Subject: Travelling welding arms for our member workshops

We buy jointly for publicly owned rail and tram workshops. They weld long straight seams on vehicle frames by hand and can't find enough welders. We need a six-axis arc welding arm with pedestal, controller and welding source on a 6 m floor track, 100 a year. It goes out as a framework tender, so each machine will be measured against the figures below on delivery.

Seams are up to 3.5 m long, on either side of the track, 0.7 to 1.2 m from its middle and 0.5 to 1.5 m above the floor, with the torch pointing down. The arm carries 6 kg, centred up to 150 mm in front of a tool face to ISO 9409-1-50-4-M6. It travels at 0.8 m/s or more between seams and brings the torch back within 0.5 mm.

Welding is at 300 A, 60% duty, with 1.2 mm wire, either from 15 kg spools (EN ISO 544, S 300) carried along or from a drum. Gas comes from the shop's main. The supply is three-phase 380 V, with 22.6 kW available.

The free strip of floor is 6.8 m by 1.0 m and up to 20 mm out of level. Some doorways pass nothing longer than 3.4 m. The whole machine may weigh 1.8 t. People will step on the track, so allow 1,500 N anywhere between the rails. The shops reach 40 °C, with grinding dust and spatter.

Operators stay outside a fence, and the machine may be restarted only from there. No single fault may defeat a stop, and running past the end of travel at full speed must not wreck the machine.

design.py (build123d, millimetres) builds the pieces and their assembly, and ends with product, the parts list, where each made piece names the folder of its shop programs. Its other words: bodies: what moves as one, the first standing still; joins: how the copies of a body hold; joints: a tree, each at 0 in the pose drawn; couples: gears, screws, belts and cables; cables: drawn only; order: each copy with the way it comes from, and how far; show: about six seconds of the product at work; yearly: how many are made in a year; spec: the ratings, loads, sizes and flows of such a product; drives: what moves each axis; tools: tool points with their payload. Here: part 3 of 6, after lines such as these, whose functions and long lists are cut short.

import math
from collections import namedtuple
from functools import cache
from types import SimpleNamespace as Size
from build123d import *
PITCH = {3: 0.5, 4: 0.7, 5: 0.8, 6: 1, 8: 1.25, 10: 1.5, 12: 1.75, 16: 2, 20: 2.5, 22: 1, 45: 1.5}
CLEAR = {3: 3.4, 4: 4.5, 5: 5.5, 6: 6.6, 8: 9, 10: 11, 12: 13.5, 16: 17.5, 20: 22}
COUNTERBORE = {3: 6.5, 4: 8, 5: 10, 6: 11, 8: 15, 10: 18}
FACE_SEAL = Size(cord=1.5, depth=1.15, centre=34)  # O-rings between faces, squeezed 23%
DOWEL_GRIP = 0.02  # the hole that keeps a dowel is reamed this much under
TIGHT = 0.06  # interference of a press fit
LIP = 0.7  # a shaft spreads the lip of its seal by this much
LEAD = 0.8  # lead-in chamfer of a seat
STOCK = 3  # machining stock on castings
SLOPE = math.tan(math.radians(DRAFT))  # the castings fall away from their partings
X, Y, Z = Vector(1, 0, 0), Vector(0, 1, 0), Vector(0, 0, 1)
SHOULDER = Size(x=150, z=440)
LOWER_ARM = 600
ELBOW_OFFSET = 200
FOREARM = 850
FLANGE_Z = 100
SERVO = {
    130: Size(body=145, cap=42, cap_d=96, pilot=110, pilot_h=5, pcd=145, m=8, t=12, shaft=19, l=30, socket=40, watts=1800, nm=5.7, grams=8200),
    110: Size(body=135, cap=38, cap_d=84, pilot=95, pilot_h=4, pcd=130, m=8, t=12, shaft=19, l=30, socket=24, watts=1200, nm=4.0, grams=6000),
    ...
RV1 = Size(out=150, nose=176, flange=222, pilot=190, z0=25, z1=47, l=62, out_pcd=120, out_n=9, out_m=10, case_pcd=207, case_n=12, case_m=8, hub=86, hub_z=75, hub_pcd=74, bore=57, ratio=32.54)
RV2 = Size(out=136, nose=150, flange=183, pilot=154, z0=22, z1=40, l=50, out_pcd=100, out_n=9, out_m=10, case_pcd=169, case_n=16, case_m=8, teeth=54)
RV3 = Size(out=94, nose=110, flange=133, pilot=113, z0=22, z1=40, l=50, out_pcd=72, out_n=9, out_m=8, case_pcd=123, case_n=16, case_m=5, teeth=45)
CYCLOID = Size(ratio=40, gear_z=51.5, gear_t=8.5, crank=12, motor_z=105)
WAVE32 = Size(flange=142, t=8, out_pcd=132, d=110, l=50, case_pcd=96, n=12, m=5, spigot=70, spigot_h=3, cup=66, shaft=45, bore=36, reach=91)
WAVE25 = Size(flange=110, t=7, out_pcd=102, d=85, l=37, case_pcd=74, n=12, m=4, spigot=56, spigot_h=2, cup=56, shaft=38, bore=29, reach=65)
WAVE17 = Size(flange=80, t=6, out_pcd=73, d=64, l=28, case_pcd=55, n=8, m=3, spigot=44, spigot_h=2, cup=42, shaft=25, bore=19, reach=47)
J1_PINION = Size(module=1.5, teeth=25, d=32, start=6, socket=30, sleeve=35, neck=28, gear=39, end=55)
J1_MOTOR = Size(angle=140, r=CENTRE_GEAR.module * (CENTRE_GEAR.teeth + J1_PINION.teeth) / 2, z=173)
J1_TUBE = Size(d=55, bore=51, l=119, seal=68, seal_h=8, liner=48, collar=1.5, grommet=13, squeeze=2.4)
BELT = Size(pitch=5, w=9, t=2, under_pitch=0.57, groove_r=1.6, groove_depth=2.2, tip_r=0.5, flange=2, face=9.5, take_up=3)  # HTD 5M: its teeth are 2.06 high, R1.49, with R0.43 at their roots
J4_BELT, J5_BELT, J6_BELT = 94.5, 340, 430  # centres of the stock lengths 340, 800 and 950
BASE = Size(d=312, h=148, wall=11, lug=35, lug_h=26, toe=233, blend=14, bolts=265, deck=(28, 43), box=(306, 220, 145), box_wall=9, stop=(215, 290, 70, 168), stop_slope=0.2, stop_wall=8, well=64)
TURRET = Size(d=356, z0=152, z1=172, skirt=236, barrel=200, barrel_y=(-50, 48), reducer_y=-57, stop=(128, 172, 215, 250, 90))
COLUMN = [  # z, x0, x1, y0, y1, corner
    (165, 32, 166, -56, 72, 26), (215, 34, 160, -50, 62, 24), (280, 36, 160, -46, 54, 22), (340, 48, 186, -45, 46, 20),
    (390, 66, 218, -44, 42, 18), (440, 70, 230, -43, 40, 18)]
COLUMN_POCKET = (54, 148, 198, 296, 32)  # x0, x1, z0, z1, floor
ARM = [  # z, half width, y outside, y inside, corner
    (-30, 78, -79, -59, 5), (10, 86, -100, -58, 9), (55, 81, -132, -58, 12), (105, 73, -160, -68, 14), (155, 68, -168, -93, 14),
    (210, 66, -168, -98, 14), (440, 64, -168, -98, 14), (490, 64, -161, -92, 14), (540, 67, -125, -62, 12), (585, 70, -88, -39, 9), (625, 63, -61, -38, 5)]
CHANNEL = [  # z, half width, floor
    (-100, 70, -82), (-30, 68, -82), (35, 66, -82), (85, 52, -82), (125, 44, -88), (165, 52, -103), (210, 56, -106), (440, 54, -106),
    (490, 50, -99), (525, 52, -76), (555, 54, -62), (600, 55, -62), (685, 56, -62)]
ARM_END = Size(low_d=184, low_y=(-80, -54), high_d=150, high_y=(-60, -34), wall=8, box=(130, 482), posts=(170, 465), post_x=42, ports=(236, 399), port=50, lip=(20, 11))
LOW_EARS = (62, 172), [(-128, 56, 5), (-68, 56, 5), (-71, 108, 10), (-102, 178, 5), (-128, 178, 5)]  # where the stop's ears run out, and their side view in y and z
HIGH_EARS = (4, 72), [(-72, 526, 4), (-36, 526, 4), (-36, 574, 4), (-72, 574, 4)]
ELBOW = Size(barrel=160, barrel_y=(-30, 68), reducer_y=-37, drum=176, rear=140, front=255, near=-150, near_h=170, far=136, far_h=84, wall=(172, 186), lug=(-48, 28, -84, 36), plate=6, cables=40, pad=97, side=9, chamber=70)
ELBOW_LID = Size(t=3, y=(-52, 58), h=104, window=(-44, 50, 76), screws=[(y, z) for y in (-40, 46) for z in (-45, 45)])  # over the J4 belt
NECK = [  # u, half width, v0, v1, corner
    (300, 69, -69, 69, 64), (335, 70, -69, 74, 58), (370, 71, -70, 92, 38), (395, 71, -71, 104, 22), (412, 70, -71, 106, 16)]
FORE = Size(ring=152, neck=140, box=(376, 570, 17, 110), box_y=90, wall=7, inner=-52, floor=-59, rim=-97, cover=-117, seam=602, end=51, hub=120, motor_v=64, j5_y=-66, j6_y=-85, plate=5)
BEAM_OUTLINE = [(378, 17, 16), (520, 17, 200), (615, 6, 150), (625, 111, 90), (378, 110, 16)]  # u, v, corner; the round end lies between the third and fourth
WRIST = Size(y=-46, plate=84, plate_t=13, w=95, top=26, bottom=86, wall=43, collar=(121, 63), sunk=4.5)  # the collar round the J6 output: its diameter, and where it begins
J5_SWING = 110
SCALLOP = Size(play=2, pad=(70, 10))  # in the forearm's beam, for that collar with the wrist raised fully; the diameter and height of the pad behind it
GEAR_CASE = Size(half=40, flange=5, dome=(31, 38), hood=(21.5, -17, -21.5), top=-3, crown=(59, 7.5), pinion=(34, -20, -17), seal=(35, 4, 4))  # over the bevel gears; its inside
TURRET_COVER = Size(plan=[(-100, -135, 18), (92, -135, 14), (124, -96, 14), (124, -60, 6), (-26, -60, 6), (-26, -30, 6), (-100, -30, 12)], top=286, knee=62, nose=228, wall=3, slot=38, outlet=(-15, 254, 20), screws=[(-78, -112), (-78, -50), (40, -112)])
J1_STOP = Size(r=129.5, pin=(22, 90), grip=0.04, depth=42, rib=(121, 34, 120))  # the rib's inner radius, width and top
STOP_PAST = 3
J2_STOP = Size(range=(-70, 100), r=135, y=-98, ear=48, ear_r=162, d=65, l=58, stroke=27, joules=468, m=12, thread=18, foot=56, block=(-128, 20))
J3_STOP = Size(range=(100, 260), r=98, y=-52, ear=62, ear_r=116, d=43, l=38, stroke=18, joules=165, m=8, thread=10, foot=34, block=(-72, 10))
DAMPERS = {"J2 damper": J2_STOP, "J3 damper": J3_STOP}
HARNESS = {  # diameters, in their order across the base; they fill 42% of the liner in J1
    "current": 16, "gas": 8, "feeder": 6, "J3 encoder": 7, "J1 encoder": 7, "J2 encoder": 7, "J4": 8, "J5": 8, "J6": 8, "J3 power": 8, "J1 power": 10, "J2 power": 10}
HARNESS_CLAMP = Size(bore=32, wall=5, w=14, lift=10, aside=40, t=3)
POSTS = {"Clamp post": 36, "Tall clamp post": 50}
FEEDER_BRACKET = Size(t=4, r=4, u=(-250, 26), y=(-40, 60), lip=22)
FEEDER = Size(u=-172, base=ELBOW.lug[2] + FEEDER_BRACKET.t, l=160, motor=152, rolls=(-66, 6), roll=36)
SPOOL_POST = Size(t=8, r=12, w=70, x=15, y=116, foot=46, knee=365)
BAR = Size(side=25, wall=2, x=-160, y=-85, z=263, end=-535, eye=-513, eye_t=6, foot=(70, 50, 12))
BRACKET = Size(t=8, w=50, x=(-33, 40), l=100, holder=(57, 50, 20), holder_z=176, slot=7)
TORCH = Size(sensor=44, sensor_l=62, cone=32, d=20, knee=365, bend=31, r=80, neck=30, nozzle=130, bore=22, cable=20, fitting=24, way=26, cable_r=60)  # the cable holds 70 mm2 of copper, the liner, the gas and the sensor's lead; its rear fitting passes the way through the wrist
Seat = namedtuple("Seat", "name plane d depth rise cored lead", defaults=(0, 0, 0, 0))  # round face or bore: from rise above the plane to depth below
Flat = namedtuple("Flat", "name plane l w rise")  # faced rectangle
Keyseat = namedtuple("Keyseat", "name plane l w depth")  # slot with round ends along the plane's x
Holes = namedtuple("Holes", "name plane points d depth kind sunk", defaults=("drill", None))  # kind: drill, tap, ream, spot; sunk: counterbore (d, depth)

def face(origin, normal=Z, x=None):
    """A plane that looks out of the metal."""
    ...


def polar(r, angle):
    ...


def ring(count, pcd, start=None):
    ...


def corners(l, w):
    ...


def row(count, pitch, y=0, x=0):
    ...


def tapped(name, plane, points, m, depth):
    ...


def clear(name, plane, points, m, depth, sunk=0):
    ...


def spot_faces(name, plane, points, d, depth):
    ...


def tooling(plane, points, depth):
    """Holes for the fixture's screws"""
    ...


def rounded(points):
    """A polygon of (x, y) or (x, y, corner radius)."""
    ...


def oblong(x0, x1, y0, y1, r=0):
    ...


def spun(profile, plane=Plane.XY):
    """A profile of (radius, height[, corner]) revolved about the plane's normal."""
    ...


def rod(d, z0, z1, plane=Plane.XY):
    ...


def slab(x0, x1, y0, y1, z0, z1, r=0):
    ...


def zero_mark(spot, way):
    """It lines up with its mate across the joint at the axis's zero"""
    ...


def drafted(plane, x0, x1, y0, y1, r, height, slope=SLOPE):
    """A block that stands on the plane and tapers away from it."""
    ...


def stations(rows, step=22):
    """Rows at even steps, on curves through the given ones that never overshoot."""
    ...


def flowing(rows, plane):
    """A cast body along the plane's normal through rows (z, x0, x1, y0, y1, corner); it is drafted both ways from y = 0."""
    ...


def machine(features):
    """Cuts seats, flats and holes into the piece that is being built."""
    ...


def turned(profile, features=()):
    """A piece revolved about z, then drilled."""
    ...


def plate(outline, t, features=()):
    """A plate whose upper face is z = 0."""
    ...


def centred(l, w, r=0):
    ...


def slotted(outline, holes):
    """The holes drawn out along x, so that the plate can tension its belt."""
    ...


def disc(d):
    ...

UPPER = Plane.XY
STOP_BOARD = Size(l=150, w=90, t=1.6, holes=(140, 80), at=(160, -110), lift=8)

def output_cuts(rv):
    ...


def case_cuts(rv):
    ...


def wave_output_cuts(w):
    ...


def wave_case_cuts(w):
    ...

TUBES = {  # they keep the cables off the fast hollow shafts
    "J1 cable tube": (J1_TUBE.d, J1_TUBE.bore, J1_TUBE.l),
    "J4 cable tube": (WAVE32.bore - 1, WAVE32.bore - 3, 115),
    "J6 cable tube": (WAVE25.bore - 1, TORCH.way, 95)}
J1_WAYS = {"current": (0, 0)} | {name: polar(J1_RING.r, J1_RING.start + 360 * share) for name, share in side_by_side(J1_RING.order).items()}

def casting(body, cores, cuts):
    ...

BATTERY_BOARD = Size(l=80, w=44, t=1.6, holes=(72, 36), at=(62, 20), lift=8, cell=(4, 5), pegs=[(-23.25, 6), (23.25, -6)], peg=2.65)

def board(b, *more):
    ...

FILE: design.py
def board_cuts(b):
    return Holes("board screws", face((0, 0, b.t)), corners(*b.holes), 3.2, b.t)


def make_battery_board():
    b = BATTERY_BOARD
    return board(b, Holes("cell holder", face((*b.cell, b.t)), b.pegs, b.peg, b.t))


def make_stop_board():
    return board(STOP_BOARD)


def make_board_spacer():
    """Hexagon spacer with an M3 stud and an M3 socket."""
    with BuildPart() as spacer:
        with BuildSketch():
            RegularPolygon(2.75, 6, major_radius=False)
        extrude(amount=STOP_BOARD.lift)
        add(rod(3, -3, 0))
        add(rod(3, 1.5, STOP_BOARD.lift), mode=Mode.SUBTRACT)
    return spacer.part


# ================================================================ turret: sand cast, drawn along y
J1_Z = BASE.deck[1]
J1_MOTOR_PLANE = face((*polar(J1_MOTOR.r, J1_MOTOR.angle), J1_MOTOR.z), Z, Vector(*polar(1, J1_MOTOR.angle + 180)))
TURRET_SEAT = face((0, 0, J1_Z + RV1.z1), -Z)
BAR_SEAT = face((BAR.x + 22, BAR.y, TURRET.z1))
POST_SEAT = face((SPOOL_POST.x, SPOOL_POST.y + 26, TURRET.z1))
BAR_SCREWS = [(14, -13), (14, 13)]
POST_SCREWS = row(2, 40)
J1_PLUGS = [(30, -64), (30, 64)]  # beside the motor; grease goes in at one and out at the other


FACE_SEALS = [FACE_SEAL.centre, *(SERVO[size].pilot + 2 for size in (130, 110, 80))]


def seal_recess(name, plane, bore, cored=0):
    return Seat(name, plane, bore + 2 * FACE_SEAL.cord + 0.2, FACE_SEAL.depth, 0, cored)


def barrel_cuts(rv, x, z, reducer_y, ends, d, size):
    """Seats and holes of a housing for a cycloidal reducer on its -y side and a motor on its +y side."""
    s = SERVO[size]
    rim, flange, motor = face((x, ends[0], z), -Y), face((x, reducer_y + rv.z1, z), -Y), face((x, ends[1], z), Y)
    return [
        Seat("rim", rim, d + 6, 0, STOCK + 1, rv.flange - 8),
        Seat("reducer room", rim, rv.flange + 2, reducer_y + rv.z1 - ends[0], 0, rv.pilot - 10),
        Seat("reducer pilot", flange, rv.pilot, CYCLOID.gear_z + CYCLOID.gear_t + 6 - rv.z1, 0, rv.pilot - 10, LEAD),
        tapped("case screws", flange, case_cuts(rv).points, rv.case_m, 3 * rv.case_m),
        Seat("motor face", motor, d + 6, 0, STOCK + 1, s.pilot - 10),
        seal_recess("motor O-ring", motor, s.pilot + 2, s.pilot - 10),
        Seat("motor pilot", motor.offset(-FACE_SEAL.depth), s.pilot, s.pilot_h + 2, 0, s.pilot - 10, LEAD),
        tapped("motor screws", motor, ring(4, s.pcd), s.m, 2.5 * s.m),
        *(tapped(name, face(Vector(x, reducer_y + CYCLOID.gear_z + 3, z) + way * d / 2, way), [(0, 0)], 8, (d - rv.pilot) / 2 + 2) for name, way in zip(("grease plug", "drain plug"), (Z, -X) if size == 130 else (-X, -Z)))]


def barrel(rv, x, z, reducer_y, ends, d, size):
    r, y0, y1 = d / 2, ends[0] - STOCK, ends[1] + STOCK
    return spun([(0, y0), (r + y0 * SLOPE, y0), (r, 0), (r - (y1 - 16) * SLOPE, y1 - 16, 12), (r - 7, y1), (0, y1)], face((x, 0, z), Y))


def barrel_core(rv, x, z, reducer_y, ends, d, size):
    y0, y1, seat, throat = ends[0] - STOCK, ends[1] + STOCK, reducer_y + rv.z1 - STOCK, SERVO[size].pilot / 2 - 4
    back = ends[1] - 17
    return spun([(0, y0 - 25), (rv.flange / 2 - 4, y0 - 25), (rv.flange / 2 - 1.5, y0), (rv.flange / 2 - 2.5, seat), (rv.pilot / 2 - 2.5, seat), (rv.pilot / 2 - 4, back, 4), (throat + 1.5, back), (throat, y1), (throat - 2, y1 + 25), (0, y1 + 25)], face((x, 0, z), Y))


def damper_feet(stop, x, z):
    """For each end of the range: the middle of the damper's foot in x and z, and the way that it faces."""
    for end, side in zip(stop.range, (-1, 1)):
        out = Vector(*polar(1, 90 - end - side * (STOP_PAST + stop.ear)))
        facing = Z.cross(out) * side
        yield Vector(x, z) + out * stop.r - facing * stop.l, facing


def damper_seats(stop, x, z):
    """They lie on the block's drafted flanks."""
    return [face((foot.X, stop.y, foot.Y), way - Y * SLOPE, way.cross(Y)) for foot, way in ((f, Vector(w.X, 0, w.Y)) for f, w in damper_feet(stop, x, z))]


def stop_cuts(stop, x, z):
    return [tapped("damper", seat, [(0, 0)], stop.m, stop.thread + 3 * PITCH[stop.m]) for seat in damper_seats(stop, x, z)]


def stop_block(stop, x, z):
    (a, a_way), (b, b_way) = damper_feet(stop, x, z)
    edges = [foot - way * stop.y * SLOPE + Z.cross(way) * side * (stop.foot / 2 + 2) for foot, way in ((a, a_way), (b, b_way)) for side in (-1, 1)]
    return both_ways(rounded([(spot.X, spot.Y, 6) for spot in edges]), *stop.block, 1)


def make_damper(name):
    """A barrel of elastomer, with the screw that holds it; its foot is z = 0."""
    s = DAMPERS[name]
    r, tip, bore = s.d / 2, 0.33 * s.d, 0.9 * s.m
    return turned([(0, -s.thread), (s.m / 2 - 0.6, -s.thread), (s.m / 2, 0.6 - s.thread), (s.m / 2, 0), (tip, 0), (r, 0.3 * s.l, 0.3 * s.l), (r, 0.7 * s.l, 0.3 * s.l), (tip, s.l), (bore, s.l), (bore, 0.35 * s.l), (0, 0.35 * s.l)])


SHOULDER_BARREL = (RV2, SHOULDER.x, SHOULDER.z, TURRET.reducer_y, TURRET.barrel_y, TURRET.barrel, 130)
J2_STOP_CUTS = stop_cuts(J2_STOP, SHOULDER.x, SHOULDER.z)
TURRET_POST = face((-HARNESS_CLAMP.aside, -53, TURRET.z1 + 1))

TURRET_CUTS = [
    tooling(face((0, 0, TURRET.z1 + 3)), [(-40, -124), (16, -126), (-95, 135), (85, 135)], TURRET.z1 - TURRET.z0 + 3),
    Seat("flange face", TURRET_SEAT, TURRET.skirt + 8, 0, 8, RV1.pilot - 10),
    Seat("J1 pilot", TURRET_SEAT, RV1.pilot, 18, 0, RV1.pilot - 10, LEAD),
    Seat("seal face", face((0, 0, TURRET.z0), -Z), J1_TUBE.seal + 10, 0, STOCK),
    Seat("seal seat", face((0, 0, TURRET.z0), -Z), J1_TUBE.seal, J1_TUBE.seal_h, 0, 0, LEAD),
    tapped("J1 case screws", TURRET_SEAT, case_cuts(RV1).points, 8, 19),
    Seat("J1 motor face", J1_MOTOR_PLANE, 156, 0, 6),
    seal_recess("J1 motor O-ring", J1_MOTOR_PLANE, SERVO[110].pilot + 2),
    Seat("J1 motor pilot", J1_MOTOR_PLANE.offset(-FACE_SEAL.depth), SERVO[110].pilot, 5 - FACE_SEAL.depth, 0, 0, LEAD),
    tapped("J1 grease plugs", J1_MOTOR_PLANE, J1_PLUGS, 8, J1_MOTOR.z - TURRET.z0 + 3),
    Seat("pinion hole", J1_MOTOR_PLANE.offset(-5), J1_PINION.module * (J1_PINION.teeth + 2) + 3.5, J1_PINION.end - 3),
    Seat("cable hole", face((0, 0, TURRET.z0 + J1_TUBE.seal_h), -Z), J1_TUBE.d + 2, TURRET.z1 + 7 - TURRET.z0 - J1_TUBE.seal_h),
    tapped("J1 motor screws", J1_MOTOR_PLANE, ring(4, SERVO[110].pcd), 8, 18),
    Seat("bar seat", BAR_SEAT, 92, 0, 6),
    tapped("bar screws", BAR_SEAT, BAR_SCREWS, 8, 17),
    Seat("post seat", POST_SEAT, 92, 0, 6),
    tapped("post screws", POST_SEAT, POST_SCREWS, 8, 17),
    spot_faces("cover seats", face((0, 0, TURRET.z1 + 7)), TURRET_COVER.screws, 18, 6),
    tapped("cover screws", face((0, 0, TURRET.z1 + 1)), TURRET_COVER.screws, 5, 14),
    Seat("clamp seat", TURRET_POST, 26, 0, 6), tapped("post screw", TURRET_POST, [(0, 0)], 6, 15),
    *barrel_cuts(*SHOULDER_BARREL)]
TURRET_ACCESSORY = tapped("accessory holes", face((COLUMN[0][2] - 2, -30, 194), X), [(0, -8), (0, 8)], 8, 14)  # in the column's front
J1_STOP_HOLE = Holes("J1 stop pin", face((J1_STOP.r, 0, TURRET.z0 - 2), -Z), [(0, 0)], J1_STOP.pin[0], J1_STOP.depth, "ream")
J1_PIN_PROFILE = [(0, 0), (J1_STOP.pin[0] / 2 - 1, 0), ((J1_STOP.pin[0] + J1_STOP.grip) / 2, 2), ((J1_STOP.pin[0] + J1_STOP.grip) / 2, J1_STOP.pin[1] - 1), (J1_STOP.pin[0] / 2 - 1, J1_STOP.pin[1]), (0, J1_STOP.pin[1])]
TURRET_MARKS = [zero_mark((0, TURRET.d / 2, (TURRET.z0 + TURRET.z1) / 2), Y), zero_mark((SHOULDER.x - TURRET.barrel / 2 + 1, TURRET.barrel_y[0] + 8, SHOULDER.z), -X)]
ALONG_Y = face((0, 0, 0), -Y)  # x and z keep their names on it


def ridged(d, z0, z1, low=SLOPE, high=SLOPE):
    """A square block, to trim an upright disc, whose faces fall away from y = 0; z0 and z1 hold at its ends in y."""
    r = d / 2 + 1
    section = Plane.YZ.offset(-r) * rounded([(-r, z0), (0, z0 - r * low), (r, z0), (r, z1), (0, z1 + r * high), (-r, z1)])
    return Solid.extrude(section, X * 2 * r)


@cache
def turret_body():
    t = TURRET
    with BuildPart() as body:
        add(spun([(0, t.z0 - 6), (t.d / 2 - 4, t.z0 - 6), (t.d / 2, t.z0 + 2), (t.d / 2, t.z1 - 2), (t.d / 2 - 6, t.z1 + 6), (0, t.z1 + 6)]))
        add(ridged(t.d, t.z0 + 2, t.z1 + 1, SLOPE * 0.7, SLOPE * 0.8), mode=Mode.INTERSECT)
        add(spun([(0, TURRET_SEAT.origin.Z - 7), (t.skirt / 2, TURRET_SEAT.origin.Z - 7), (t.skirt / 2 - 4, t.z0 + 5), (0, t.z0 + 5)]) & ridged(t.skirt, TURRET_SEAT.origin.Z - 2, t.z1))
        add(flowing(COLUMN, Plane.XY))
        add(barrel(*SHOULDER_BARREL))
        add(drafted(ALONG_Y, *t.stop[:4], 6, t.stop[4], 0.02))
        add(stop_block(J2_STOP, SHOULDER.x, SHOULDER.z))
    return body.part


@cache
def turret_cores():
    """The gear chamber over the J1 reducer, the barrel's bore, and a pocket in the far side of the column"""
    r, z = RV1.pilot / 2, TURRET_SEAT.origin.Z
    chamber = spun([(0, z - 45), (r - 14, z - 45), (r - 3, z - 7), (r - 3, z + 14), (r + 2, z + 20), (r + 2, TURRET.z0 - 1.5, 6), (0, TURRET.z0 - 1.5)])
    return [chamber, barrel_core(*SHOULDER_BARREL), drafted(ALONG_Y.offset(COLUMN_POCKET[4]), *COLUMN_POCKET[:4], 18, -122, 0.03)]


def make_turret():
    return casting(turret_body(), turret_cores(), [*TURRET_CUTS, TURRET_ACCESSORY, J1_STOP_HOLE, *J2_STOP_CUTS, *TURRET_MARKS])


def make_j1_stop_pin():
    return turned(J1_PIN_PROFILE)


COVER_FOOT = TURRET.z1 + 1
TURRET_COVER_CUTS = [Holes("cover screws", face((0, 0, TURRET_COVER.top)), TURRET_COVER.screws, CLEAR[5], TURRET_COVER.top - COVER_FOOT, "drill", (11, TURRET_COVER.top - COVER_FOOT - 10)),
                     Holes("spare outlet", face((0, TURRET_COVER.plan[0][1], 0), -Y), [TURRET_COVER.outlet[:2]], TURRET_COVER.outlet[2], TURRET_COVER.wall + 1)]
HARNESS_Z = TURRET_POST.origin.Z + POSTS["Tall clamp post"] + HARNESS_CLAMP.lift  # where the harness enters the cover
HARNESS_OUT = (0, -108)  # x and y where it leaves


def make_turret_cover():
    """A hood over the harness's loop between J1 and the lower arm; it is slotted, and comes off with the harness in place."""
    c, low = TURRET_COVER, TURRET.z1 + 5

    def hood(inset):
        plan = rounded(c.plan)
        plan = Face(plan.outer_wire().offset_2d(-inset)) if inset else plan
        side = rounded([(-110, low - inset), (140, low - inset), (140, c.nose - 24 - inset), (c.knee - inset / 2, c.top - inset, 20), (-70, c.top - inset, 30), (-110, c.top - 16 - inset)])
        return Solid.extrude(Pos(0, 0, low - 5) * plan, Z * 150) & Solid.extrude(ALONG_Y * side, Y * -150)

    with BuildPart() as cover:
        add(hood(0))
        add(hood(c.wall), mode=Mode.SUBTRACT)
        add([rod(16, low, c.top, face((x, y, 0))) & hood(1) for x, y in c.screws] + [rod(16, COVER_FOOT, low + 1, face((x, y, 0))) for x, y in c.screws])
        add(slab(-HARNESS_CLAMP.aside - 14, HARNESS_OUT[0] + c.slot / 2, HARNESS_OUT[1] - c.slot / 2, 0, COVER_FOOT, c.top + 1, c.slot / 2 - 1), mode=Mode.SUBTRACT)
        add(slab(-HARNESS_CLAMP.aside - 14, c.slot / 2 + 4, TURRET_POST.origin.Y - 14, 0, COVER_FOOT, HARNESS_Z + 24), mode=Mode.SUBTRACT)  # room for the clamp
        machine(TURRET_COVER_CUTS)
    return cover.part


def make_lip_seal(shaft, d, h):
    r, out = shaft / 2, d / 2
    web, heel = min(1.5, (out - r) / 3), round(h * 0.7)
    return turned([(r - LIP * h / 7, 1), (r + web, 0), (r + web, heel), (out - web, heel), (out - web, 0), (out, 0), (out, h), (r + 0.5, h)])


def make_shaft_seal():
    return make_lip_seal(J1_TUBE.d, J1_TUBE.seal, J1_TUBE.seal_h)


def make_j1_liner():
    """The harness turns in it. Its mouths are rounded, and its collar lies between the tube's end and the grommet."""
    t = J1_TUBE
    r, bore, top = (t.bore + TIGHT) / 2, t.liner / 2, t.l + t.collar
    return turned([(bore, 0, 1.2), (r, 0), (r, t.l), (t.d / 2, t.l), (t.d / 2, top), (bore, top, 1.2)])


J1_GROMMET_Z = J1_Z + J1_TUBE.l + J1_TUBE.collar + 0.5 + J1_TUBE.grommet


def make_j1_grommet():
    """It grips each lead, and takes the harness round with the turret; its lip is z = 0."""
    r, l = (J1_TUBE.d + 2 + J1_TUBE.squeeze) / 2, J1_TUBE.grommet
    return turned([(0, -l), (r - 2, -l), (r, 2 - l), (r, 0), (r + 1, 0), (r + 1, 2), (0, 2)], [Holes(name, face((*J1_WAYS[name], 2)), [(0, 0)], d, l + 2) for name, d in HARNESS.items()])


# ================================================================ lower arm: sand cast, drawn along x; z runs from J2 to J3
ARM_PLANE = Plane((0, 0, 0), Y, Z)  # sections: across is y, and the draft runs along x
CAP = Size(t=2, screws=3)


def cap_size(rv):
    return rv.out_pcd + COUNTERBORE[rv.out_m] + 6


def boss_cuts(rv, z, ys, d):
    outer, inner = face((0, ys[0], z), -Y), face((0, ys[1], z), Y)
    return [
        Seat("inner face", inner, d + 4, 0, 6.5),
        Seat("reducer pilot", inner, rv.out, 3, 0, 0, LEAD),
        seal_recess("centre O-ring", inner.offset(-3), FACE_SEAL.centre),
        Seat("cap seat", outer, cap_size(rv) + 1, 0, 5.5),
        clear("output screws", outer, output_cuts(rv).points, rv.out_m, ys[1] - ys[0] - 3, rv.out_m + 1),
        tapped("cap screws", outer, ring(CAP.screws, rv.out_pcd / 2, 0), 4, 12)]


def inner_face(z):
    """The y of the arm's inner side."""
    return min(stations(ARM, 1), key=lambda r: abs(r[0] - z))[3]


LOW_BOSS_CUTS = boss_cuts(RV2, 0, ARM_END.low_y, ARM_END.low_d)
HIGH_BOSS_CUTS = boss_cuts(RV3, LOWER_ARM, ARM_END.high_y, ARM_END.high_d)
POST_PLANES = [face((ARM_END.post_x, round(inner_face(z)) - 2, z), Y) for z in ARM_END.posts]
LOWER_ARM_CUTS = [
    tooling(face((0, ARM_END.low_y[1] - 6, LOWER_ARM / 2 + 10), Y), corners(56, 396), 44),
    *LOW_BOSS_CUTS, *HIGH_BOSS_CUTS,
    *(Seat("cable port", face((0, inner_face(z), z), Y), ARM_END.port, ARM_END.wall + 2, 1.25) for z in ARM_END.ports),
    *(f for plane in POST_PLANES for f in (Seat("post seat", plane, 26, 0, 5), tapped("post screw", plane, [(0, 0)], 6, 14)))]
LOWER_ARM_MARKS = [zero_mark((-d / 2, y, z), -X) for d, y, z in ((ARM_END.low_d, ARM_END.low_y[1] - 10, 0), (ARM_END.high_d, ARM_END.high_y[1] - 10, LOWER_ARM))]


def arm_boss(z, d, ys):
    """A disc whose faces fall away from the parting."""
    r, y0, y1 = d / 2, ys[0] - 1, ys[1] + 2
    plane = face((0, 0, z), Y, Z)
    return spun([(0, y0 - 4), (r - 6, y0 - 4), (r, y0 + 4), (r, y1 + 4), (0, y1 + 4)], plane) & ridged(d, y0, y1).moved(plane.location)


def ears(stop, z, way, root, side_view):
    """Both ears of a stop, on the boss at z; the arm leaves it along way. They run out into the flanks at root."""
    along, across = polar(stop.ear_r, stop.ear)
    (heel, back), thick = polar(stop.r - stop.d / 2 - 8, stop.ear), 0.35 * stop.d
    half = [(back, heel), (across, along, 3), (across - thick * math.cos(math.radians(stop.ear)), along + thick * math.sin(math.radians(stop.ear)), 8), root]
    outline = rounded([(side * p[0], z + way * p[1], *p[2:]) for side in (1, -1) for p in half[::side]])
    wire = rounded(side_view).outer_wire()
    drawn = Solid.make_loft([Plane.YZ.offset(x) * (wire.offset_2d(-abs(x) * SLOPE) if x else wire) for x in (-across - 1, 0, across + 1)], True)
    return Solid.extrude(ALONG_Y * outline, Y * -200) & drawn


@cache
def lower_arm_body():
    with BuildPart() as body:
        add(flowing([(z, y0, y1, -half, half, r) for z, half, y0, y1, r in ARM], ARM_PLANE))
        add(arm_boss(0, ARM_END.low_d, ARM_END.low_y))
        add(arm_boss(LOWER_ARM, ARM_END.high_d, ARM_END.high_y))
        add([ears(J2_STOP, 0, 1, *LOW_EARS), ears(J3_STOP, LOWER_ARM, -1, *HIGH_EARS)])
    return body.part


PRINT_Y = -196  # how far the core stands out of the scoops


@cache
def lower_arm_room():
    """A scoop at each end, and the closed box between them."""
    with BuildPart() as room:
        add(flowing([(z, PRINT_Y, y, -half, half, 8) for z, half, y in CHANNEL], ARM_PLANE))
        (low, high), (lip, lip_t) = ARM_END.box, ARM_END.lip  # the box's outer wall turns in at its upper end, and the lip is cored out from behind
        outside = ARM[5][2] + ARM_END.wall
        extrude(Plane.YZ * rounded([(PRINT_Y - 10, low), (outside + 22, low, 5), (outside + 22, low + 12, 5), (outside, low + 45, 20), (outside, high - lip_t - 2, 5), (outside + lip, high - lip_t, 4), (outside + lip, high, 5), (PRINT_Y - 10, high)]), 100, both=True, mode=Mode.SUBTRACT)
    return room.part


def make_lower_arm():
    return casting(lower_arm_body(), lower_arm_room(), LOWER_ARM_CUTS + LOWER_ARM_MARKS)


def cap_cuts(rv):
    return [clear("cap screws", UPPER, ring(CAP.screws, rv.out_pcd / 2, 0), 4, CAP.t)]


def boss_cap(rv):
    return plate(disc(cap_size(rv)), CAP.t, cap_cuts(rv))


def make_shoulder_cap():
    return boss_cap(RV2)


def make_elbow_cap():
    return boss_cap(RV3)


def post_profile(name):
    h = POSTS[name]
    return [(CLEAR[6] / 2, 0), (12, 0), (12, h - 2), (10, h), (CLEAR[6] / 2, h)]


def make_post(name):
    return turned(post_profile(name))


HARNESS_CLAMP_CUTS = [clear("clamp screw", UPPER.offset(HARNESS_CLAMP.t), [(0, 0)], 6, HARNESS_CLAMP.t)]


def make_harness_clamp():
    """A lined band round the harness, which runs along y; its two tails lie on the post, and one screw draws them together."""
    c = HARNESS_CLAMP
    eye = face((c.aside, 0, c.lift), Y)
    with BuildPart() as clamp:
        add([rod(c.bore + 2 * c.wall, -c.w / 2, c.w / 2, eye), slab(-9, c.aside, -c.w / 2, c.w / 2, 0, c.t, 3)])
        add(rod(c.bore, -c.w, c.w, eye), mode=Mode.SUBTRACT)
        machine(HARNESS_CLAMP_CUTS)
    return clamp.part


# ================================================================ elbow: sand cast, drawn along y; x is the J4 axis
ALONG_X = face((0, 0, 0), X)
ELBOW_BARREL = (RV3, 0, -ELBOW_OFFSET, ELBOW.reducer_y, ELBOW.barrel_y, ELBOW.barrel, 80)
ELBOW_REAR = face((ELBOW.rear, 0, 0), -X)
J4_FACE = ELBOW.wall[1] + WAVE32.l  # the output face of the J4 reducer
ELBOW_PLATE_SCREWS = [(-138, -70), (-138, 70), (-55, -76), (-55, 76), (48, -62), (48, 62), (129.5, -27), (129.5, 27)]
LUG_PLANE = face((-10, 4, ELBOW.lug[2]))
LUG_SCREWS = corners(54, 32)
EYE_SEAT = face((205, -105, ELBOW.near_h / 2 - 2))
J3_STOP_CUTS = stop_cuts(J3_STOP, 0, -ELBOW_OFFSET)
ELBOW_POST = face((-26, ELBOW.lug[3] - 2, ELBOW.lug[2] - 14), Y, -Z)
ELBOW_CUTS = [
    tooling(face((ELBOW.wall[0] - STOCK, 0, 0), -X), [(-62, -18), (-62, 18), (62, -18), (62, 18)], ELBOW.wall[1] - ELBOW.wall[0] + 10),
    *barrel_cuts(*ELBOW_BARREL), Seat("clamp seat", ELBOW_POST, 26, 0, 5), tapped("post screw", ELBOW_POST, [(0, 0)], 6, 15),
    Seat("front face", face((ELBOW.front, 0, 0), X), ELBOW.drum - 2, 0, 8, WAVE32.flange - 6),
    Seat("output room", face((ELBOW.front, 0, 0), X), WAVE32.flange + 4, ELBOW.front - J4_FACE + 16, 0, WAVE32.flange - 6, LEAD),
    Seat("J4 pilot", face((ELBOW.wall[1] + 6, 0, 0), X), WAVE32.d, 6, 0, 64, LEAD),
    Flat("rear face", face((ELBOW.rear, -7, 5), -X), 300, 188, 8),
    Seat("screw seat", face((ELBOW.wall[0], 0, 0), -X), WAVE32.d, 0, STOCK + 1, 64),
    clear("J4 case screws", face((ELBOW.wall[0], 0, 0), -X), wave_case_cuts(WAVE32).points, WAVE32.m, ELBOW.wall[1] - ELBOW.wall[0]),
    tapped("plate screws", ELBOW_REAR, ELBOW_PLATE_SCREWS, 5, 15),
    Flat("feeder pad", LUG_PLANE, 86, 80, 6),
    tapped("bracket screws", LUG_PLANE, LUG_SCREWS, 6, 17),
    tapped("accessory holes", face((190, -20, ELBOW.pad)), corners(56, 36), 6, 16),
    Seat("eye seat", EYE_SEAT, 44, 0, 5), tapped("lifting eye", EYE_SEAT, [(0, 0)], 8, EYE_SEAT.origin.Z - ELBOW.chamber),
    tapped("side holes", face((200, ELBOW.near, 0), -Y), [(0, -35), (0, 35)], 6, ELBOW.side)]
ELBOW_MARKS = [zero_mark((-ELBOW.barrel / 2 + 0.5, ELBOW.barrel_y[0] + 8, -ELBOW_OFFSET), -X), zero_mark((ELBOW.front - 10, ELBOW.drum / 2 - 1, 0), Y)]


def both_ways(outline, y0, y1, edge=5):
    """A cast slab between y0 and y1, widest at y = 0, with its edges broken."""
    wire = outline.outer_wire()
    levels = [(y0, -y0 * SLOPE + edge), (y0 + edge, -y0 * SLOPE), (0, 0), (y1 - edge, y1 * SLOPE), (y1, y1 * SLOPE + edge)]
    return Solid.make_loft([ALONG_Y.offset(-y) * (wire.offset_2d(-inset) if inset else wire) for y, inset in levels], True)


@cache
def elbow_body():
    e, r = ELBOW, ELBOW.drum / 2
    rear, front, j3 = e.rear - 6, e.front + 2, -ELBOW_OFFSET
    with BuildPart() as body:
        add(both_ways(oblong(rear, front, -e.near_h / 2 - 3, e.near_h / 2 + 3, 13), e.near, 24))
        add(both_ways(oblong(rear + 0.5, front - 26, -e.far_h / 2 - 4, e.far_h / 2 + 4, 13), -24, e.far))
        add(spun([(0, rear - 1), (r - 1, rear + 2), (r - 1, front - 4), (r - 6, front + 1), (0, front + 4)], ALONG_X))
        add(both_ways(oblong(e.rear + 8, e.front - 22, 60, e.pad, 10), -52, 14, 3))  # top pad
        add(both_ways(rounded([(-20, j3 + 62, 12), (-10, j3 - 70, 12), (62, j3 - 52, 40), (240, -84, 20), (240, -50, 10), (e.rear + 12, -50, 10), (e.rear + 6, -100, 8)]), -27, 52))
        add(both_ways(oblong(e.lug[0], e.lug[1], j3 + 52, e.lug[2] + STOCK + 1, 6), -27, e.lug[3], 3))
        add(barrel(*ELBOW_BARREL))
        add(stop_block(J3_STOP, 0, j3))
    return body.part


def elbow_mouth():
    """The opening of the belt chamber, seen along x."""
    return rounded([(-130, -62, 10), (-70, -62), (-60, -66, 6), (20, -66, 30), (50, -48, 20), (72, -32, 20), (119, -32, 10), (119, 32, 10), (72, 32, 20), (50, 48, 20), (20, 66, 30), (-60, 66, 6), (-70, 62), (-130, 62, 10)])


@cache
def elbow_room():
    """Belt chamber, harness chamber and reducer bore."""
    e = ELBOW
    with BuildPart() as room:
        extrude(ALONG_X.offset(e.rear - 12) * elbow_mouth(), e.wall[0] - STOCK - e.rear + 12, dir=X)
        extrude(ALONG_X.offset(e.rear + 20) * oblong(e.near + e.side, -82, -74, e.chamber, 12), e.front - e.rear - 29, dir=X)
        extrude(ALONG_X.offset(e.rear + 20) * oblong(84, 119, -32, 32, 10), 58, dir=X)
        add(spun([(0, e.rear), (33, e.rear), (33, e.wall[1] + STOCK), (WAVE32.d / 2 - STOCK, e.wall[1] + STOCK), (WAVE32.d / 2 - STOCK, e.wall[1] + 6), (WAVE32.flange / 2 - 1, e.wall[1] + 6, 5), (WAVE32.flange / 2 - 1, e.front + 10), (0, e.front + 10)], ALONG_X))
    return room.part


@cache
def elbow_cores():
    """The housing's room, the barrel's bore, and a pocket in the far side of the neck"""
    outline = rounded([(70, -146, 10), (86, -196, 10), (200, -104, 6), (140, -104, 10)])
    return [elbow_room(), barrel_core(*ELBOW_BARREL), Solid.make_loft([ALONG_Y.offset(-y) * outline.outer_wire().offset_2d(-inset) for y, inset in ((-15, 0.1), (80, 2.6))], True)]


def make_elbow():
    return casting(elbow_body(), elbow_cores(), ELBOW_CUTS + J3_STOP_CUTS + ELBOW_MARKS)


ELBOW_PLATE_CUTS = [
    clear("plate screws", UPPER, ELBOW_PLATE_SCREWS, 5, ELBOW.plate),
    tapped("lid screws", UPPER, ELBOW_LID.screws, 4, ELBOW.plate),
    Holes("motor pilot", UPPER, [(J4_BELT, 0)], SERVO[60].pilot + 0.6, ELBOW.plate),
    tapped("motor screws", face((J4_BELT, 0, 0)), ring(4, SERVO[60].pcd), SERVO[60].m, ELBOW.plate)]


def make_elbow_plate():
    side = [(ELBOW.near + 2, 80, 8), (-20, 85, 30), (42, 80, 50), (78, 48, 20), (ELBOW.far + 3, 40, 8)]
    y0, y1, h = ELBOW_LID.window
    outline = rounded(side + [(y, -z, r) for y, z, r in side[::-1]]) - oblong(y0, y1, -h / 2, h / 2, 8)
    return plate(slotted(outline, ELBOW_PLATE_CUTS[0]), ELBOW.plate, ELBOW_PLATE_CUTS[1:])


ELBOW_LID_CUTS = [clear("lid screws", UPPER, ELBOW_LID.screws, 4, ELBOW_LID.t), Holes("cables", UPPER, [(0, 0)], ELBOW.cables, ELBOW_LID.t)]


def make_elbow_lid():
    """It shuts the window through which the J4 belt is fitted and its tension is measured."""
    return plate(oblong(*ELBOW_LID.y, -ELBOW_LID.h / 2, ELBOW_LID.h / 2, 6), ELBOW_LID.t, ELBOW_LID_CUTS)


# ================================================================ forearm: sand cast, drawn along y; x is the J4 axis
NECK_PLANE = Plane((0, 0, 0), -Z, X)
J5_MOTOR_X = FOREARM - math.sqrt(J5_BELT ** 2 - FORE.motor_v ** 2)
J6_MOTOR_X = FOREARM - math.sqrt(J6_BELT ** 2 - FORE.motor_v ** 2)
MOTOR_PLATES = {60: Size(x=J5_MOTOR_X, y=FORE.j5_y, l=94, w=62, screws=(80, 44), window=64), 40: Size(x=J6_MOTOR_X, y=FORE.j6_y, l=68, w=48, screws=(58, 24), window=43)}
ROOT = face((J4_FACE, 0, 0), -X)
J5_WALL = WRIST.y - WAVE17.l
RIM = face((0, FORE.rim, 0), -Y)
BOX_RIM = face((0, FORE.box_y - 3, 0), Y, X)


def beam_outline(inset=0.0):
    """The side view of the beam that carries the wrist."""
    *lower, upper, rear = BEAM_OUTLINE
    nose = [(FOREARM + FORE.end, -FORE.end - 11.5, FORE.end - 3), (FOREARM + FORE.end, FORE.end - 12, FORE.end - 3)]
    wire = rounded([*lower, *nose, upper, rear]).outer_wire()
    return wire.offset_2d(-inset) if inset else wire


def beam_solid(levels):
    return Solid.make_loft([ALONG_Y.offset(-y) * beam_outline(inset) for y, inset in levels], True)


RIM_SCREWS = [tuple(round(v, 1) for v in tuple(beam_outline(5).position_at(k / 12 + 0.02))[:2]) for k in range(12)]
BOX_SCREWS = [(x, -v) for x in (FORE.box[0] + 10, FORE.box[1] - 10) for v in (FORE.box[2] + 10, FORE.box[3] - 10)]


def plate_plane(size):
    return face((MOTOR_PLATES[size].x, MOTOR_PLATES[size].y, FORE.motor_v), -Y)


FOREARM_CUTS = [
    Seat("root face", ROOT, WAVE32.flange + 6, 0, 8, 0),
    Seat("J4 pilot", ROOT, WAVE32.spigot, WAVE32.spigot_h + 0.5, 0, 0, LEAD),
    Seat("tube seat", ROOT.offset(-WAVE32.spigot_h - 0.5), TUBES["J4 cable tube"][0], 18, 0, 0, LEAD),
    tapped("J4 output screws", ROOT, wave_output_cuts(WAVE32).points, WAVE32.m, 16),
    Seat("hub face", face((FOREARM, FORE.inner + 2, 0), Y), FORE.hub + 6, 0, 6),
    Seat("reducer room", face((FOREARM, FORE.inner + 2, 0), Y), WRIST.plate + 2, FORE.inner - 2 - J5_WALL + 1),
    Seat("J5 pilot", face((FOREARM, J5_WALL + 3, 0), Y), WAVE17.d, 3, 0, 0, 0.5),
    Seat("shaft hole", face((FOREARM, J5_WALL, 0), Y), WAVE17.spigot, 10),
    Flat("box rim", face(((FORE.box[0] + FORE.box[1]) / 2, FORE.box_y - 3, FORE.motor_v), Y), 200, 110, 6),
    tapped("lid screws", BOX_RIM, BOX_SCREWS, 4, 13),
    Flat("rim", face((645, FORE.rim, 28), -Y), 540, 190, 6),
    Seat("screw seat", face((FOREARM, J5_WALL - 6, 0), -Y), 70, 0, 6),
    clear("J5 case screws", face((FOREARM, J5_WALL - 6, 0), -Y), wave_case_cuts(WAVE17).points, WAVE17.m, 6),
    tapped("cover screws", RIM, RIM_SCREWS, 4, 13),
    *(Flat("plate seat", plate_plane(size), p.l + 2 * BELT.take_up, p.w + 2, 5) for size, p in MOTOR_PLATES.items()),
    *(tapped("plate screws", plate_plane(size), corners(*p.screws), 4, 11) for size, p in MOTOR_PLATES.items())]
FOREARM_MARKS = [zero_mark((ELBOW.front + 11, FORE.ring / 2, 0), Y), zero_mark((FOREARM, FORE.inner - 4, FORE.hub / 2), Z)]


@cache
def forearm_body():
    f, rim = FORE, FORE.rim - STOCK
    u0, u1, v0, v1 = f.box
    (collar, start), (pad, high), (across, up) = WRIST.collar, SCALLOP.pad, polar(1, J5_SWING)
    with BuildPart() as body:
        add(spun([(0, J4_FACE - 6), (WAVE32.flange / 2, J4_FACE - STOCK), (WAVE32.flange / 2, ELBOW.front + 2), (f.ring / 2, ELBOW.front + 4, 2), (f.ring / 2, ELBOW.front + 20, 4), (f.neck / 2, ELBOW.front + 28, 10), (f.neck / 2 - 2, NECK[0][0] + 14), (0, NECK[0][0] + 14)], ALONG_X))
        add(flowing([(u, -high, -low, -half, half, r) for u, half, low, high, r in NECK], NECK_PLANE) & both_ways(oblong(0, NECK[-1][0] - 0.5, -150, 150, 20), -100, 100))
        add(both_ways(oblong(u0 - 2, u1, v0 - 4, v1 + 4, 12), f.inner - 6, f.box_y, 1))
        add(beam_solid([(rim, 0), (f.inner - 4, -1.4), (f.inner, 2)]))
        add(spun([(0, -84), (f.end - 4, -84), (f.hub / 2 - 1, -72, 8), (f.hub / 2, f.inner + 2 + STOCK), (0, f.inner + 2 + STOCK)], face((FOREARM, 0, 0), Y)))
        with BuildPart(mode=Mode.SUBTRACT):  # belt chamber, round the bosses of reducer and motor plates
            add(beam_solid([(rim - 1, 9.5), (f.floor, 11)]))
            add(spun([(0, f.floor + 1), (f.end + 2, f.floor + 1), (f.end - 5, J5_WALL - 6 - STOCK), (0, J5_WALL - 6 - STOCK)], face((FOREARM, 0, 0), Y)), mode=Mode.SUBTRACT)
            add(spun([(0, -1), (pad / 2, -1), (pad / 2 - 2, high), (0, high)], face((FOREARM + across * start, f.floor, up * start), -Y)), mode=Mode.SUBTRACT)
            for p, back in zip(MOTOR_PLATES.values(), (J5_MOTOR_X - MOTOR_PLATES[60].l / 2 + 1, u0 + 5)):  # the rear boss runs into the wall
                add(drafted(ALONG_Y.offset(-f.floor - 1), back, p.x + p.l / 2 - 1, f.motor_v - p.window / 2 + 2, f.motor_v + p.window / 2 - 2, 6, f.floor + 1 - p.y + 2, 0.04), mode=Mode.SUBTRACT)
        for p in MOTOR_PLATES.values():
            half = p.window / 2 + 1.5
            add(drafted(ALONG_Y.offset(-p.y + 4), p.x - half, p.x + half, f.motor_v - half, f.motor_v + half, 4, p.y - f.inner - 8, 0.02), mode=Mode.SUBTRACT)
        add(rod(collar + 2 * SCALLOP.play, start - SCALLOP.play, FLANGE_Z, face((FOREARM, 0, 0), (across, 0, up), Y)), mode=Mode.SUBTRACT)
    return body.part


@cache
def forearm_room():
    """The motor box, and the hollow of the neck that opens into it."""
    u0, u1, v0, v1 = FORE.box
    rows = [(J4_FACE + 20, 52, -52, 52, 47), *((u, half - 8, low + 8, high - 10, r - 8) for u, half, low, high, r in NECK[:3]), (NECK[-1][0] - 9, 44, -60, 92, 14)]
    with BuildPart() as room:
        add(flowing([(u, -high, -low, -half, half, r) for u, half, low, high, r in rows], NECK_PLANE))
        add(drafted(ALONG_Y.offset(-FORE.inner - 4), u0 + 8, u1 - 8, v0 + 4, v1 - 4, 24, FORE.inner - FORE.box_y - 21, SLOPE * 0.8))
        add([rod(28, J4_FACE - 36, J4_FACE + 24, ALONG_X), rod(36, NECK[-1][0] - 14, NECK[-1][0] + 14, face((0, 0, -8), X))])
    return room.part


def make_forearm():
    return casting(forearm_body(), forearm_room(), FOREARM_CUTS + FOREARM_MARKS)


COVER_FLOOR = FORE.cover + 4.5
BELT_COVER_CUTS = [
    Flat("joint face", face((640, FORE.rim, 25), Y), 530, 180, 4),
    clear("cover screws", face((0, FORE.cover, 0), -Y), RIM_SCREWS, 4, FORE.rim - FORE.cover)]


@cache
def belt_cover_body():
    with BuildPart() as body:
        add(beam_solid([(FORE.rim + 2, 0.1), (COVER_FLOOR, -0.3), (FORE.cover + 1.2, 0.3), (FORE.cover, 1.3)]))
        add(beam_solid([(FORE.rim + 3, 9), (COVER_FLOOR + 2, 9.6), (COVER_FLOOR + 0.2, 11.4)]), mode=Mode.SUBTRACT)
        with BuildSketch(Plane.XY.offset(-20)):
            Polygon((FORE.seam - 4, FORE.cover - 1), (FORE.seam + 4, FORE.cover - 1), (FORE.seam, FORE.cover + 1), align=None)
        extrude(amount=150, mode=Mode.SUBTRACT)  # the line where the beam turns down
    return body.part


def make_belt_cover():
    return casting(belt_cover_body(), None, BELT_COVER_CUTS)


LID_T = 3
LID_CUTS = [clear("lid screws", UPPER, BOX_SCREWS, 4, LID_T)]


def make_motor_lid():
    u0, u1, v0, v1 = FORE.box
    return plate(oblong(u0 + 2, u1 - 2, -v1, -v0, 10), LID_T, LID_CUTS)


def motor_plate_cuts(size):
    s, p = SERVO[size], MOTOR_PLATES[size]
    return [Holes("motor pilot", UPPER, [(0, 0)], s.pilot + 0.5, FORE.plate), tapped("motor screws", UPPER, ring(4, s.pcd), s.m, FORE.plate),
            clear("plate screws", UPPER, corners(*p.screws), 4, FORE.plate)]


def make_motor_plate(size):
    *cuts, slots = motor_plate_cuts(size)
    return plate(slotted(centred(MOTOR_PLATES[size].l + BELT.take_up, MOTOR_PLATES[size].w, 8), slots), FORE.plate, cuts)


# ================================================================ wrist: sand cast, drawn along z, which is the J6 axis
J6_FACE = WRIST.wall + WAVE25.l
WRIST_ROOT = face((0, WRIST.y, 0), -Y)
WRIST_MOUTH = face((0, 0, WRIST.bottom))
WRIST_TOP = face((0, 0, WRIST.top), -Z)
CAP_SCREWS = [(x, y) for x in (-34, 34) for y in (-34, 27)]
J6_CASE_SCREWS = [(x, y) for x, y in wave_case_cuts(WAVE25).points if y < -WRIST.y - WRIST.plate_t - COUNTERBORE[WAVE25.m] / 2]  # ten of the twelve: two lie under the plate
J6_ROOM_Z = J6_FACE - WAVE25.t - WAVE25.m - 1
WRIST_PARTING = WRIST.collar[1] + 3

WRIST_CUTS = [
    Flat("root face", face((0, WRIST.y, WRIST.collar[1] - 61), -Y), 120, 120, 5),
    Seat("J5 pilot", WRIST_ROOT, WAVE17.spigot, WAVE17.spigot_h, 0, 0, 0.5),
    Seat("bearing seat", WRIST_ROOT.offset(-WAVE17.spigot_h), 35, 10, 0, 0, 0.5),
    Seat("pinion hole", WRIST_ROOT.offset(-WAVE17.spigot_h - 10), 33, 6),
    tapped("J5 output screws", WRIST_ROOT, wave_output_cuts(WAVE17).points, WAVE17.m, 10),
    Flat("mouth", WRIST_MOUTH, WRIST.collar[0] + 10, WRIST.collar[0] + 10, 5),
    Seat("output room", WRIST_MOUTH, WAVE25.flange + 3, WRIST.bottom - J6_ROOM_Z),
    Seat("J6 pilot", face((0, 0, J6_ROOM_Z)), WAVE25.d, J6_ROOM_Z - WRIST.wall, 0, 0, 0.5),
    Seat("shaft hole", face((0, 0, WRIST.wall)), WAVE25.shaft + 5, WRIST.wall - WRIST.top + 4),
    Flat("top face", face((0, WRIST.y + WRIST.plate_t + 50, WRIST.top), -Z), 130, 100, WRIST.top + WRIST.plate / 2 + 2),
    spot_faces("screw heads", WRIST_TOP, J6_CASE_SCREWS, COUNTERBORE[WAVE25.m], WRIST.sunk),
    clear("J6 case screws", WRIST_TOP.offset(-WRIST.sunk), J6_CASE_SCREWS, WAVE25.m, WRIST.wall - WRIST.top - WRIST.sunk),
    tapped("cap screws", WRIST_TOP, CAP_SCREWS, 3, 10)]
WRIST_MARKS = [zero_mark((-WRIST.plate / 2, WRIST.y + 6, 0), -X), zero_mark((0, WRIST.collar[0] / 2, WRIST.bottom - 9), Y)]


@cache
def wrist_body():
    """A block with a plate toward J5, and a collar that takes the reducer of the hollow J6"""
    w, half, r, (d, start) = WRIST, WRIST.w / 2 + 1, WRIST.plate / 2, WRIST.collar
    parting, back, low, high = Plane.XY.offset(WRIST_PARTING), w.y - STOCK - 1, w.top - STOCK, w.bottom + STOCK
    with BuildPart() as body:
        add(drafted(parting, -half, half, back, half, 8, low - WRIST_PARTING))
        add(spun([(0, start), (d / 2 - 3, start), (d / 2, WRIST_PARTING), (d / 2 - (high - WRIST_PARTING) * SLOPE, high), (0, high)]))
        with BuildPart():
            with BuildSketch(ALONG_Y):
                add(rounded([(-r - 1, w.wall), (-r + 1, -r, r - 2), (r - 1, -r, r - 2), (r + 1, w.wall)]))
            extrude(amount=-back)
            add(drafted(parting, -half, half, back + 0.1, w.y + w.plate_t + 5, 4, -WRIST_PARTING - r, SLOPE * 0.8), mode=Mode.INTERSECT)
    return body.part


def make_wrist():
    return casting(wrist_body(), None, WRIST_CUTS + WRIST_MARKS)


CASE_BACK = WRIST.y + WRIST.plate_t
CASE_SOLE = face((0, 0, WRIST.top))
CASE_TOP = face((0, 0, GEAR_CASE.top), -Z)
WRIST_CAP_CUTS = [
    Flat("joint face", CASE_SOLE, 2 * GEAR_CASE.half + 10, 2 * GEAR_CASE.half + 10, STOCK),
    Flat("back face", face((0, CASE_BACK, 2), -Y), 2 * GEAR_CASE.half + 10, 76, STOCK + 0.5),
    Flat("pinion room", face((0, GEAR_CASE.pinion[1], GEAR_CASE.pinion[2] + 28), -Y), GEAR_CASE.pinion[0], 56, GEAR_CASE.pinion[1] - CASE_BACK),
    Seat("crown room", CASE_SOLE, GEAR_CASE.crown[0], WRIST.top - GEAR_CASE.crown[1]),
    Seat("seal face", CASE_TOP, GEAR_CASE.seal[0] + 1, 0, 1 + GEAR_CASE.top - GEAR_CASE.hood[2]),
    Seat("seal seat", CASE_TOP, GEAR_CASE.seal[0], sum(GEAR_CASE.seal[1:]), 0, 0, 0.3),
    Seat("tube hole", CASE_TOP.offset(-sum(GEAR_CASE.seal[1:])), TUBES["J6 cable tube"][0] + 1, 3),
    clear("cap screws", WRIST_TOP.offset(GEAR_CASE.flange), CAP_SCREWS, 3, GEAR_CASE.flange),
    tapped("grease plug", face((0, GEAR_CASE.dome[1], 15), Y), [(0, 0)], 8, 10)]


@cache
def wrist_cap_body():
    c, sole, back = GEAR_CASE, CASE_SOLE.offset(STOCK - 1), CASE_BACK - STOCK
    half, front, top = c.hood
    with BuildPart() as body:
        add(drafted(sole, -c.half, c.half, back, c.half, 7, -c.flange - STOCK + 1))
        add(spun([(0, c.top - 2), (c.dome[0], c.top - 2, 5), (c.dome[1] - 0.5, 7, 8), (c.dome[1], WRIST.top), (0, WRIST.top)]) & drafted(sole, -c.half, c.half, back + 0.2, c.half, 7, -40))
        add(drafted(sole, -half - 1, half + 1, back + 0.1, front + 1, 3, top - sole.origin.Z))
    return body.part


def make_wrist_cap():
    """The grease case of the bevel gears. It is bedded in liquid gasket on both faces, and a lip seal runs on the cable tube."""
    return casting(wrist_cap_body(), None, WRIST_CAP_CUTS)


def make_wrist_seal():
    return make_lip_seal(TUBES["J6 cable tube"][0], GEAR_CASE.seal[0], GEAR_CASE.seal[2])


def make_cable_mouth():
    """An insulating funnel: the torch cable bends over it, not over the tube's edge."""
    r, bore, l = GEAR_CASE.seal[0] / 2, TUBES["J6 cable tube"][1] / 2, GEAR_CASE.seal[1] - 0.3
    return turned([(bore, l), (bore, 0, 3.5), (r, 0), (r, l)])


TOOL = Size(d=63, pcd=50, pilot=31.5, pilot_h=4, rim=10, bore=TUBES["J6 cable tube"][0])  # ISO 9409-1-50-4-M6
TOOL_PROFILE = [(WAVE25.spigot / 2 + 0.5, J6_FACE), (WAVE25.flange / 2, J6_FACE), (WAVE25.flange / 2, J6_FACE + TOOL.rim - 1), (WAVE25.flange / 2 - 1, J6_FACE + TOOL.rim), (TOOL.d / 2, J6_FACE + TOOL.rim), (TOOL.d / 2, FLANGE_Z - 0.5), (TOOL.d / 2 - 0.5, FLANGE_Z),
                (TOOL.pilot / 2 + 0.5, FLANGE_Z), (TOOL.pilot / 2, FLANGE_Z - 0.5), (TOOL.pilot / 2, FLANGE_Z - TOOL.pilot_h), (TOOL.bore / 2, FLANGE_Z - TOOL.pilot_h), (TOOL.bore / 2, J6_FACE + WAVE25.spigot_h + 0.5),
                (WAVE25.spigot / 2, J6_FACE + WAVE25.spigot_h + 0.5), (WAVE25.spigot / 2, J6_FACE + 0.5)]
TOOL_FACE = face((0, 0, FLANGE_Z))
TOOL_CUTS = [tapped("J6 output screws", face((0, 0, J6_FACE), -Z), wave_output_cuts(WAVE25).points, WAVE25.m, TOOL.rim), tapped("tool screws", TOOL_FACE, ring(4, TOOL.pcd), 6, 13), Holes("dowel", TOOL_FACE, [(-TOOL.pcd / 2, 0)], 6 - DOWEL_GRIP, 9, "ream"),
             zero_mark((0, TOOL.d / 2, FLANGE_Z - 5), Y)]


def make_tool_flange():
    return turned(TOOL_PROFILE, TOOL_CUTS)


# ================================================================ welding gear
HOLDER_Z = BRACKET.holder_z + BRACKET.holder[2] / 2
HOLDER_X = BRACKET.x[1] - BRACKET.t
HOLDER_SCREWS, HOLDER_DOWELS = row(2, 15), row(2, 33)
HOLDER_SEAT_CUTS = [  # one dowel locates the holder; the other stands in a slot, 6 H8 wide, along the line of the two, and only keeps it from turning
    Holes("holder dowel", face((HOLDER_X, 0, HOLDER_Z), -X), HOLDER_DOWELS[:1], 6, BRACKET.t, "ream"),
    Keyseat("dowel slot", face((HOLDER_X, HOLDER_DOWELS[1][0], HOLDER_Z), -X), BRACKET.slot, 6, BRACKET.t + 0.5)]
BRACKET_CUTS = [
    clear("tool screws", TOOL_FACE.offset(BRACKET.t), ring(4, TOOL.pcd), 6, BRACKET.t),
    Holes("dowel", TOOL_FACE.offset(BRACKET.t), [(-TOOL.pcd / 2, 0)], 6, BRACKET.t, "ream"),
    Holes("torch cable", TOOL_FACE.offset(BRACKET.t), [(0, 0)], TORCH.way, BRACKET.t),
    clear("holder screws", face((BRACKET.x[1], 0, HOLDER_Z), X), HOLDER_SCREWS, 6, BRACKET.t)]
BRACKET_SECTION = [(BRACKET.x[0], FLANGE_Z), (BRACKET.x[1], FLANGE_Z), (BRACKET.x[1], FLANGE_Z + BRACKET.l), (BRACKET.x[1] - BRACKET.t, FLANGE_Z + BRACKET.l), (BRACKET.x[1] - BRACKET.t, FLANGE_Z + BRACKET.t), (BRACKET.x[0], FLANGE_Z + BRACKET.t)]


def make_torch_bracket():
    with BuildPart() as bracket:
        with BuildSketch(Plane.XZ):
            Polygon(*BRACKET_SECTION, align=None)
        extrude(amount=BRACKET.w / 2, both=True)
        machine(BRACKET_CUTS + HOLDER_SEAT_CUTS)
    return bracket.part


SENSOR_SCREWS = ring(4, 36, 0)
HOLDER_CUTS = [clear("sensor screws", face((0, 0, -BRACKET.holder[2]), -Z), SENSOR_SCREWS, 4, BRACKET.holder[2]), Holes("torch cable", UPPER, [(0, 0)], TORCH.way, BRACKET.holder[2]),
               tapped("holder screws", face((HOLDER_X, 0, -BRACKET.holder[2] / 2), X), HOLDER_SCREWS, 6, 18),
               Holes("holder dowels", face((HOLDER_X, 0, -BRACKET.holder[2] / 2), X), HOLDER_DOWELS, 6 - DOWEL_GRIP, 9, "ream")]


def make_torch_holder():
    l, w, t = BRACKET.holder
    return plate(oblong(HOLDER_X - l, HOLDER_X, -w / 2, w / 2), t, HOLDER_CUTS)


SENSOR_Z = BRACKET.holder_z + BRACKET.holder[2]
SENSOR_CUTS = [tapped("sensor screws", face((0, 0, 0), -Z), SENSOR_SCREWS, 4, 14)]


def make_collision_sensor():
    r, l = TORCH.sensor / 2, TORCH.sensor_l
    return turned([(TORCH.bore / 2, 0), (r, 0), (r, 22), (r - 3, 22), (r - 3, 28), (r, 28), (r, l - 8), (r - 2, l), (TORCH.bore / 2, l)], SENSOR_CUTS)


KNEE = TORCH.knee - SENSOR_Z
NOZZLE_PLANE = Plane(Pos(0, 0, KNEE) * Rot(0, TORCH.bend, 0) * Pos(0, 0, TORCH.neck))


def make_torch_neck():
    t = TORCH
    with BuildPart() as neck:
        with BuildLine():
            FilletPolyline((0, 0, t.sensor_l + t.cone), (0, 0, KNEE), NOZZLE_PLANE.origin, radius=t.r)
        with BuildSketch(Plane.XY.offset(t.sensor_l + t.cone)):
            Circle(t.d / 2 + 1)
        sweep()
        add(spun([(0, t.sensor_l), (t.sensor / 2 - 2, t.sensor_l), (t.sensor / 2 - 2, t.sensor_l + 6), (t.d / 2 + 1, t.sensor_l + t.cone), (0, t.sensor_l + t.cone)]))
    return neck.part


def make_gas_nozzle():
    """With the contact tip inside it, and the wire's end standing 8 out of it."""
    r, l = TORCH.d / 2, TORCH.nozzle
    return turned([(0, 0), (r - 1, 0), (r - 1, l - 75), (r, l - 75), (r, l - 18), (r - 1.5, l), (r - 2.5, l), (r - 1.5, l - 40), (3, l - 40), (3, l - 3), (0.6, l - 2), (0.6, l + 8), (0, l + 8)])


FEEDER_SCREWS = [(x, y) for x in (-60, 60) for y in (-22, 12)]
ROLL_SPOTS = [(x, side * (FEEDER.roll / 2 + 0.3)) for x in FEEDER.rolls for side in (-1, 1)]
FEEDER_CUTS = [tapped("feeder screws", face((0, 0, FEEDER.base), -Z), FEEDER_SCREWS, 6, 10)]


def make_feeder_frame():
    """Its origin lies on the wire's line, which is the J4 axis."""
    f, half = FEEDER, FEEDER.l / 2
    with BuildPart() as frame:
        add(slab(-half, half, -32, 22, f.base, f.base + 10, 4))
        add(slab(-half, half, -32, 8, f.base, -40, 4))
        add(slab(-half - 14, half - 30, 8, 22, f.base + 10, 44, 4))
        add(slab(-half, half, -32, -26, -44, -12, 2))
        add([slab(x - 28, x + 30, -12, 8, 38, 47, 3) for x in f.rolls])  # pressure arms
        add([slab(x - 7, x + 7, -10, 8, -12, 12, 2) for x in (-half - 10, sum(f.rolls) / 2, half - 40)])  # wire guides
        add(spun([(0, -half - 62), (4, -half - 62), (4, -half - 36), (9, -half - 34), (9, -half - 10), (0, -half - 10)], ALONG_X))
        add(spun([(0, half - 40), (13, half - 40), (13, half), (0, half)], ALONG_X))
        add(spun([(0, 10), (4, 10), (4, 52), (8, 52), (7, 88, 3), (0, 88)], face((-half - 14, -3, 0))))  # tension lever
        machine([*FEEDER_CUTS, Holes("axles", face((0, 8, 0), -Y), ROLL_SPOTS, 8, 6), Holes("motor", face((0, 22, 0), Y), [(0, 0)], 40, 6)])
    return frame.part


def make_feeder_motor():
    r = FEEDER.motor / 2 - 7
    return turned([(0, -6), (20, -6), (20, 0), (r - 16, 0), (r - 14, 14), (r + 7, 14), (r + 7, 24), (r, 24), (r, 44, 8), (24, 48), (22, 58), (0, 58)])


def make_feed_roll():
    r = FEEDER.roll / 2
    return turned([(0, -6), (4, -6), (4, 0), (r, 0), (r, 7), (r - 1, 8), (r, 9), (r, 16), (8, 16), (8, 24, 2), (0, 24)])


FEEDER_BRACKET_CUTS = [
    clear("bracket screws", LUG_PLANE.offset(FEEDER_BRACKET.t), LUG_SCREWS, 6, FEEDER_BRACKET.t),
    clear("feeder screws", face((FEEDER.u, 0, LUG_PLANE.origin.Z), -Z), FEEDER_SCREWS, 6, FEEDER_BRACKET.t)]
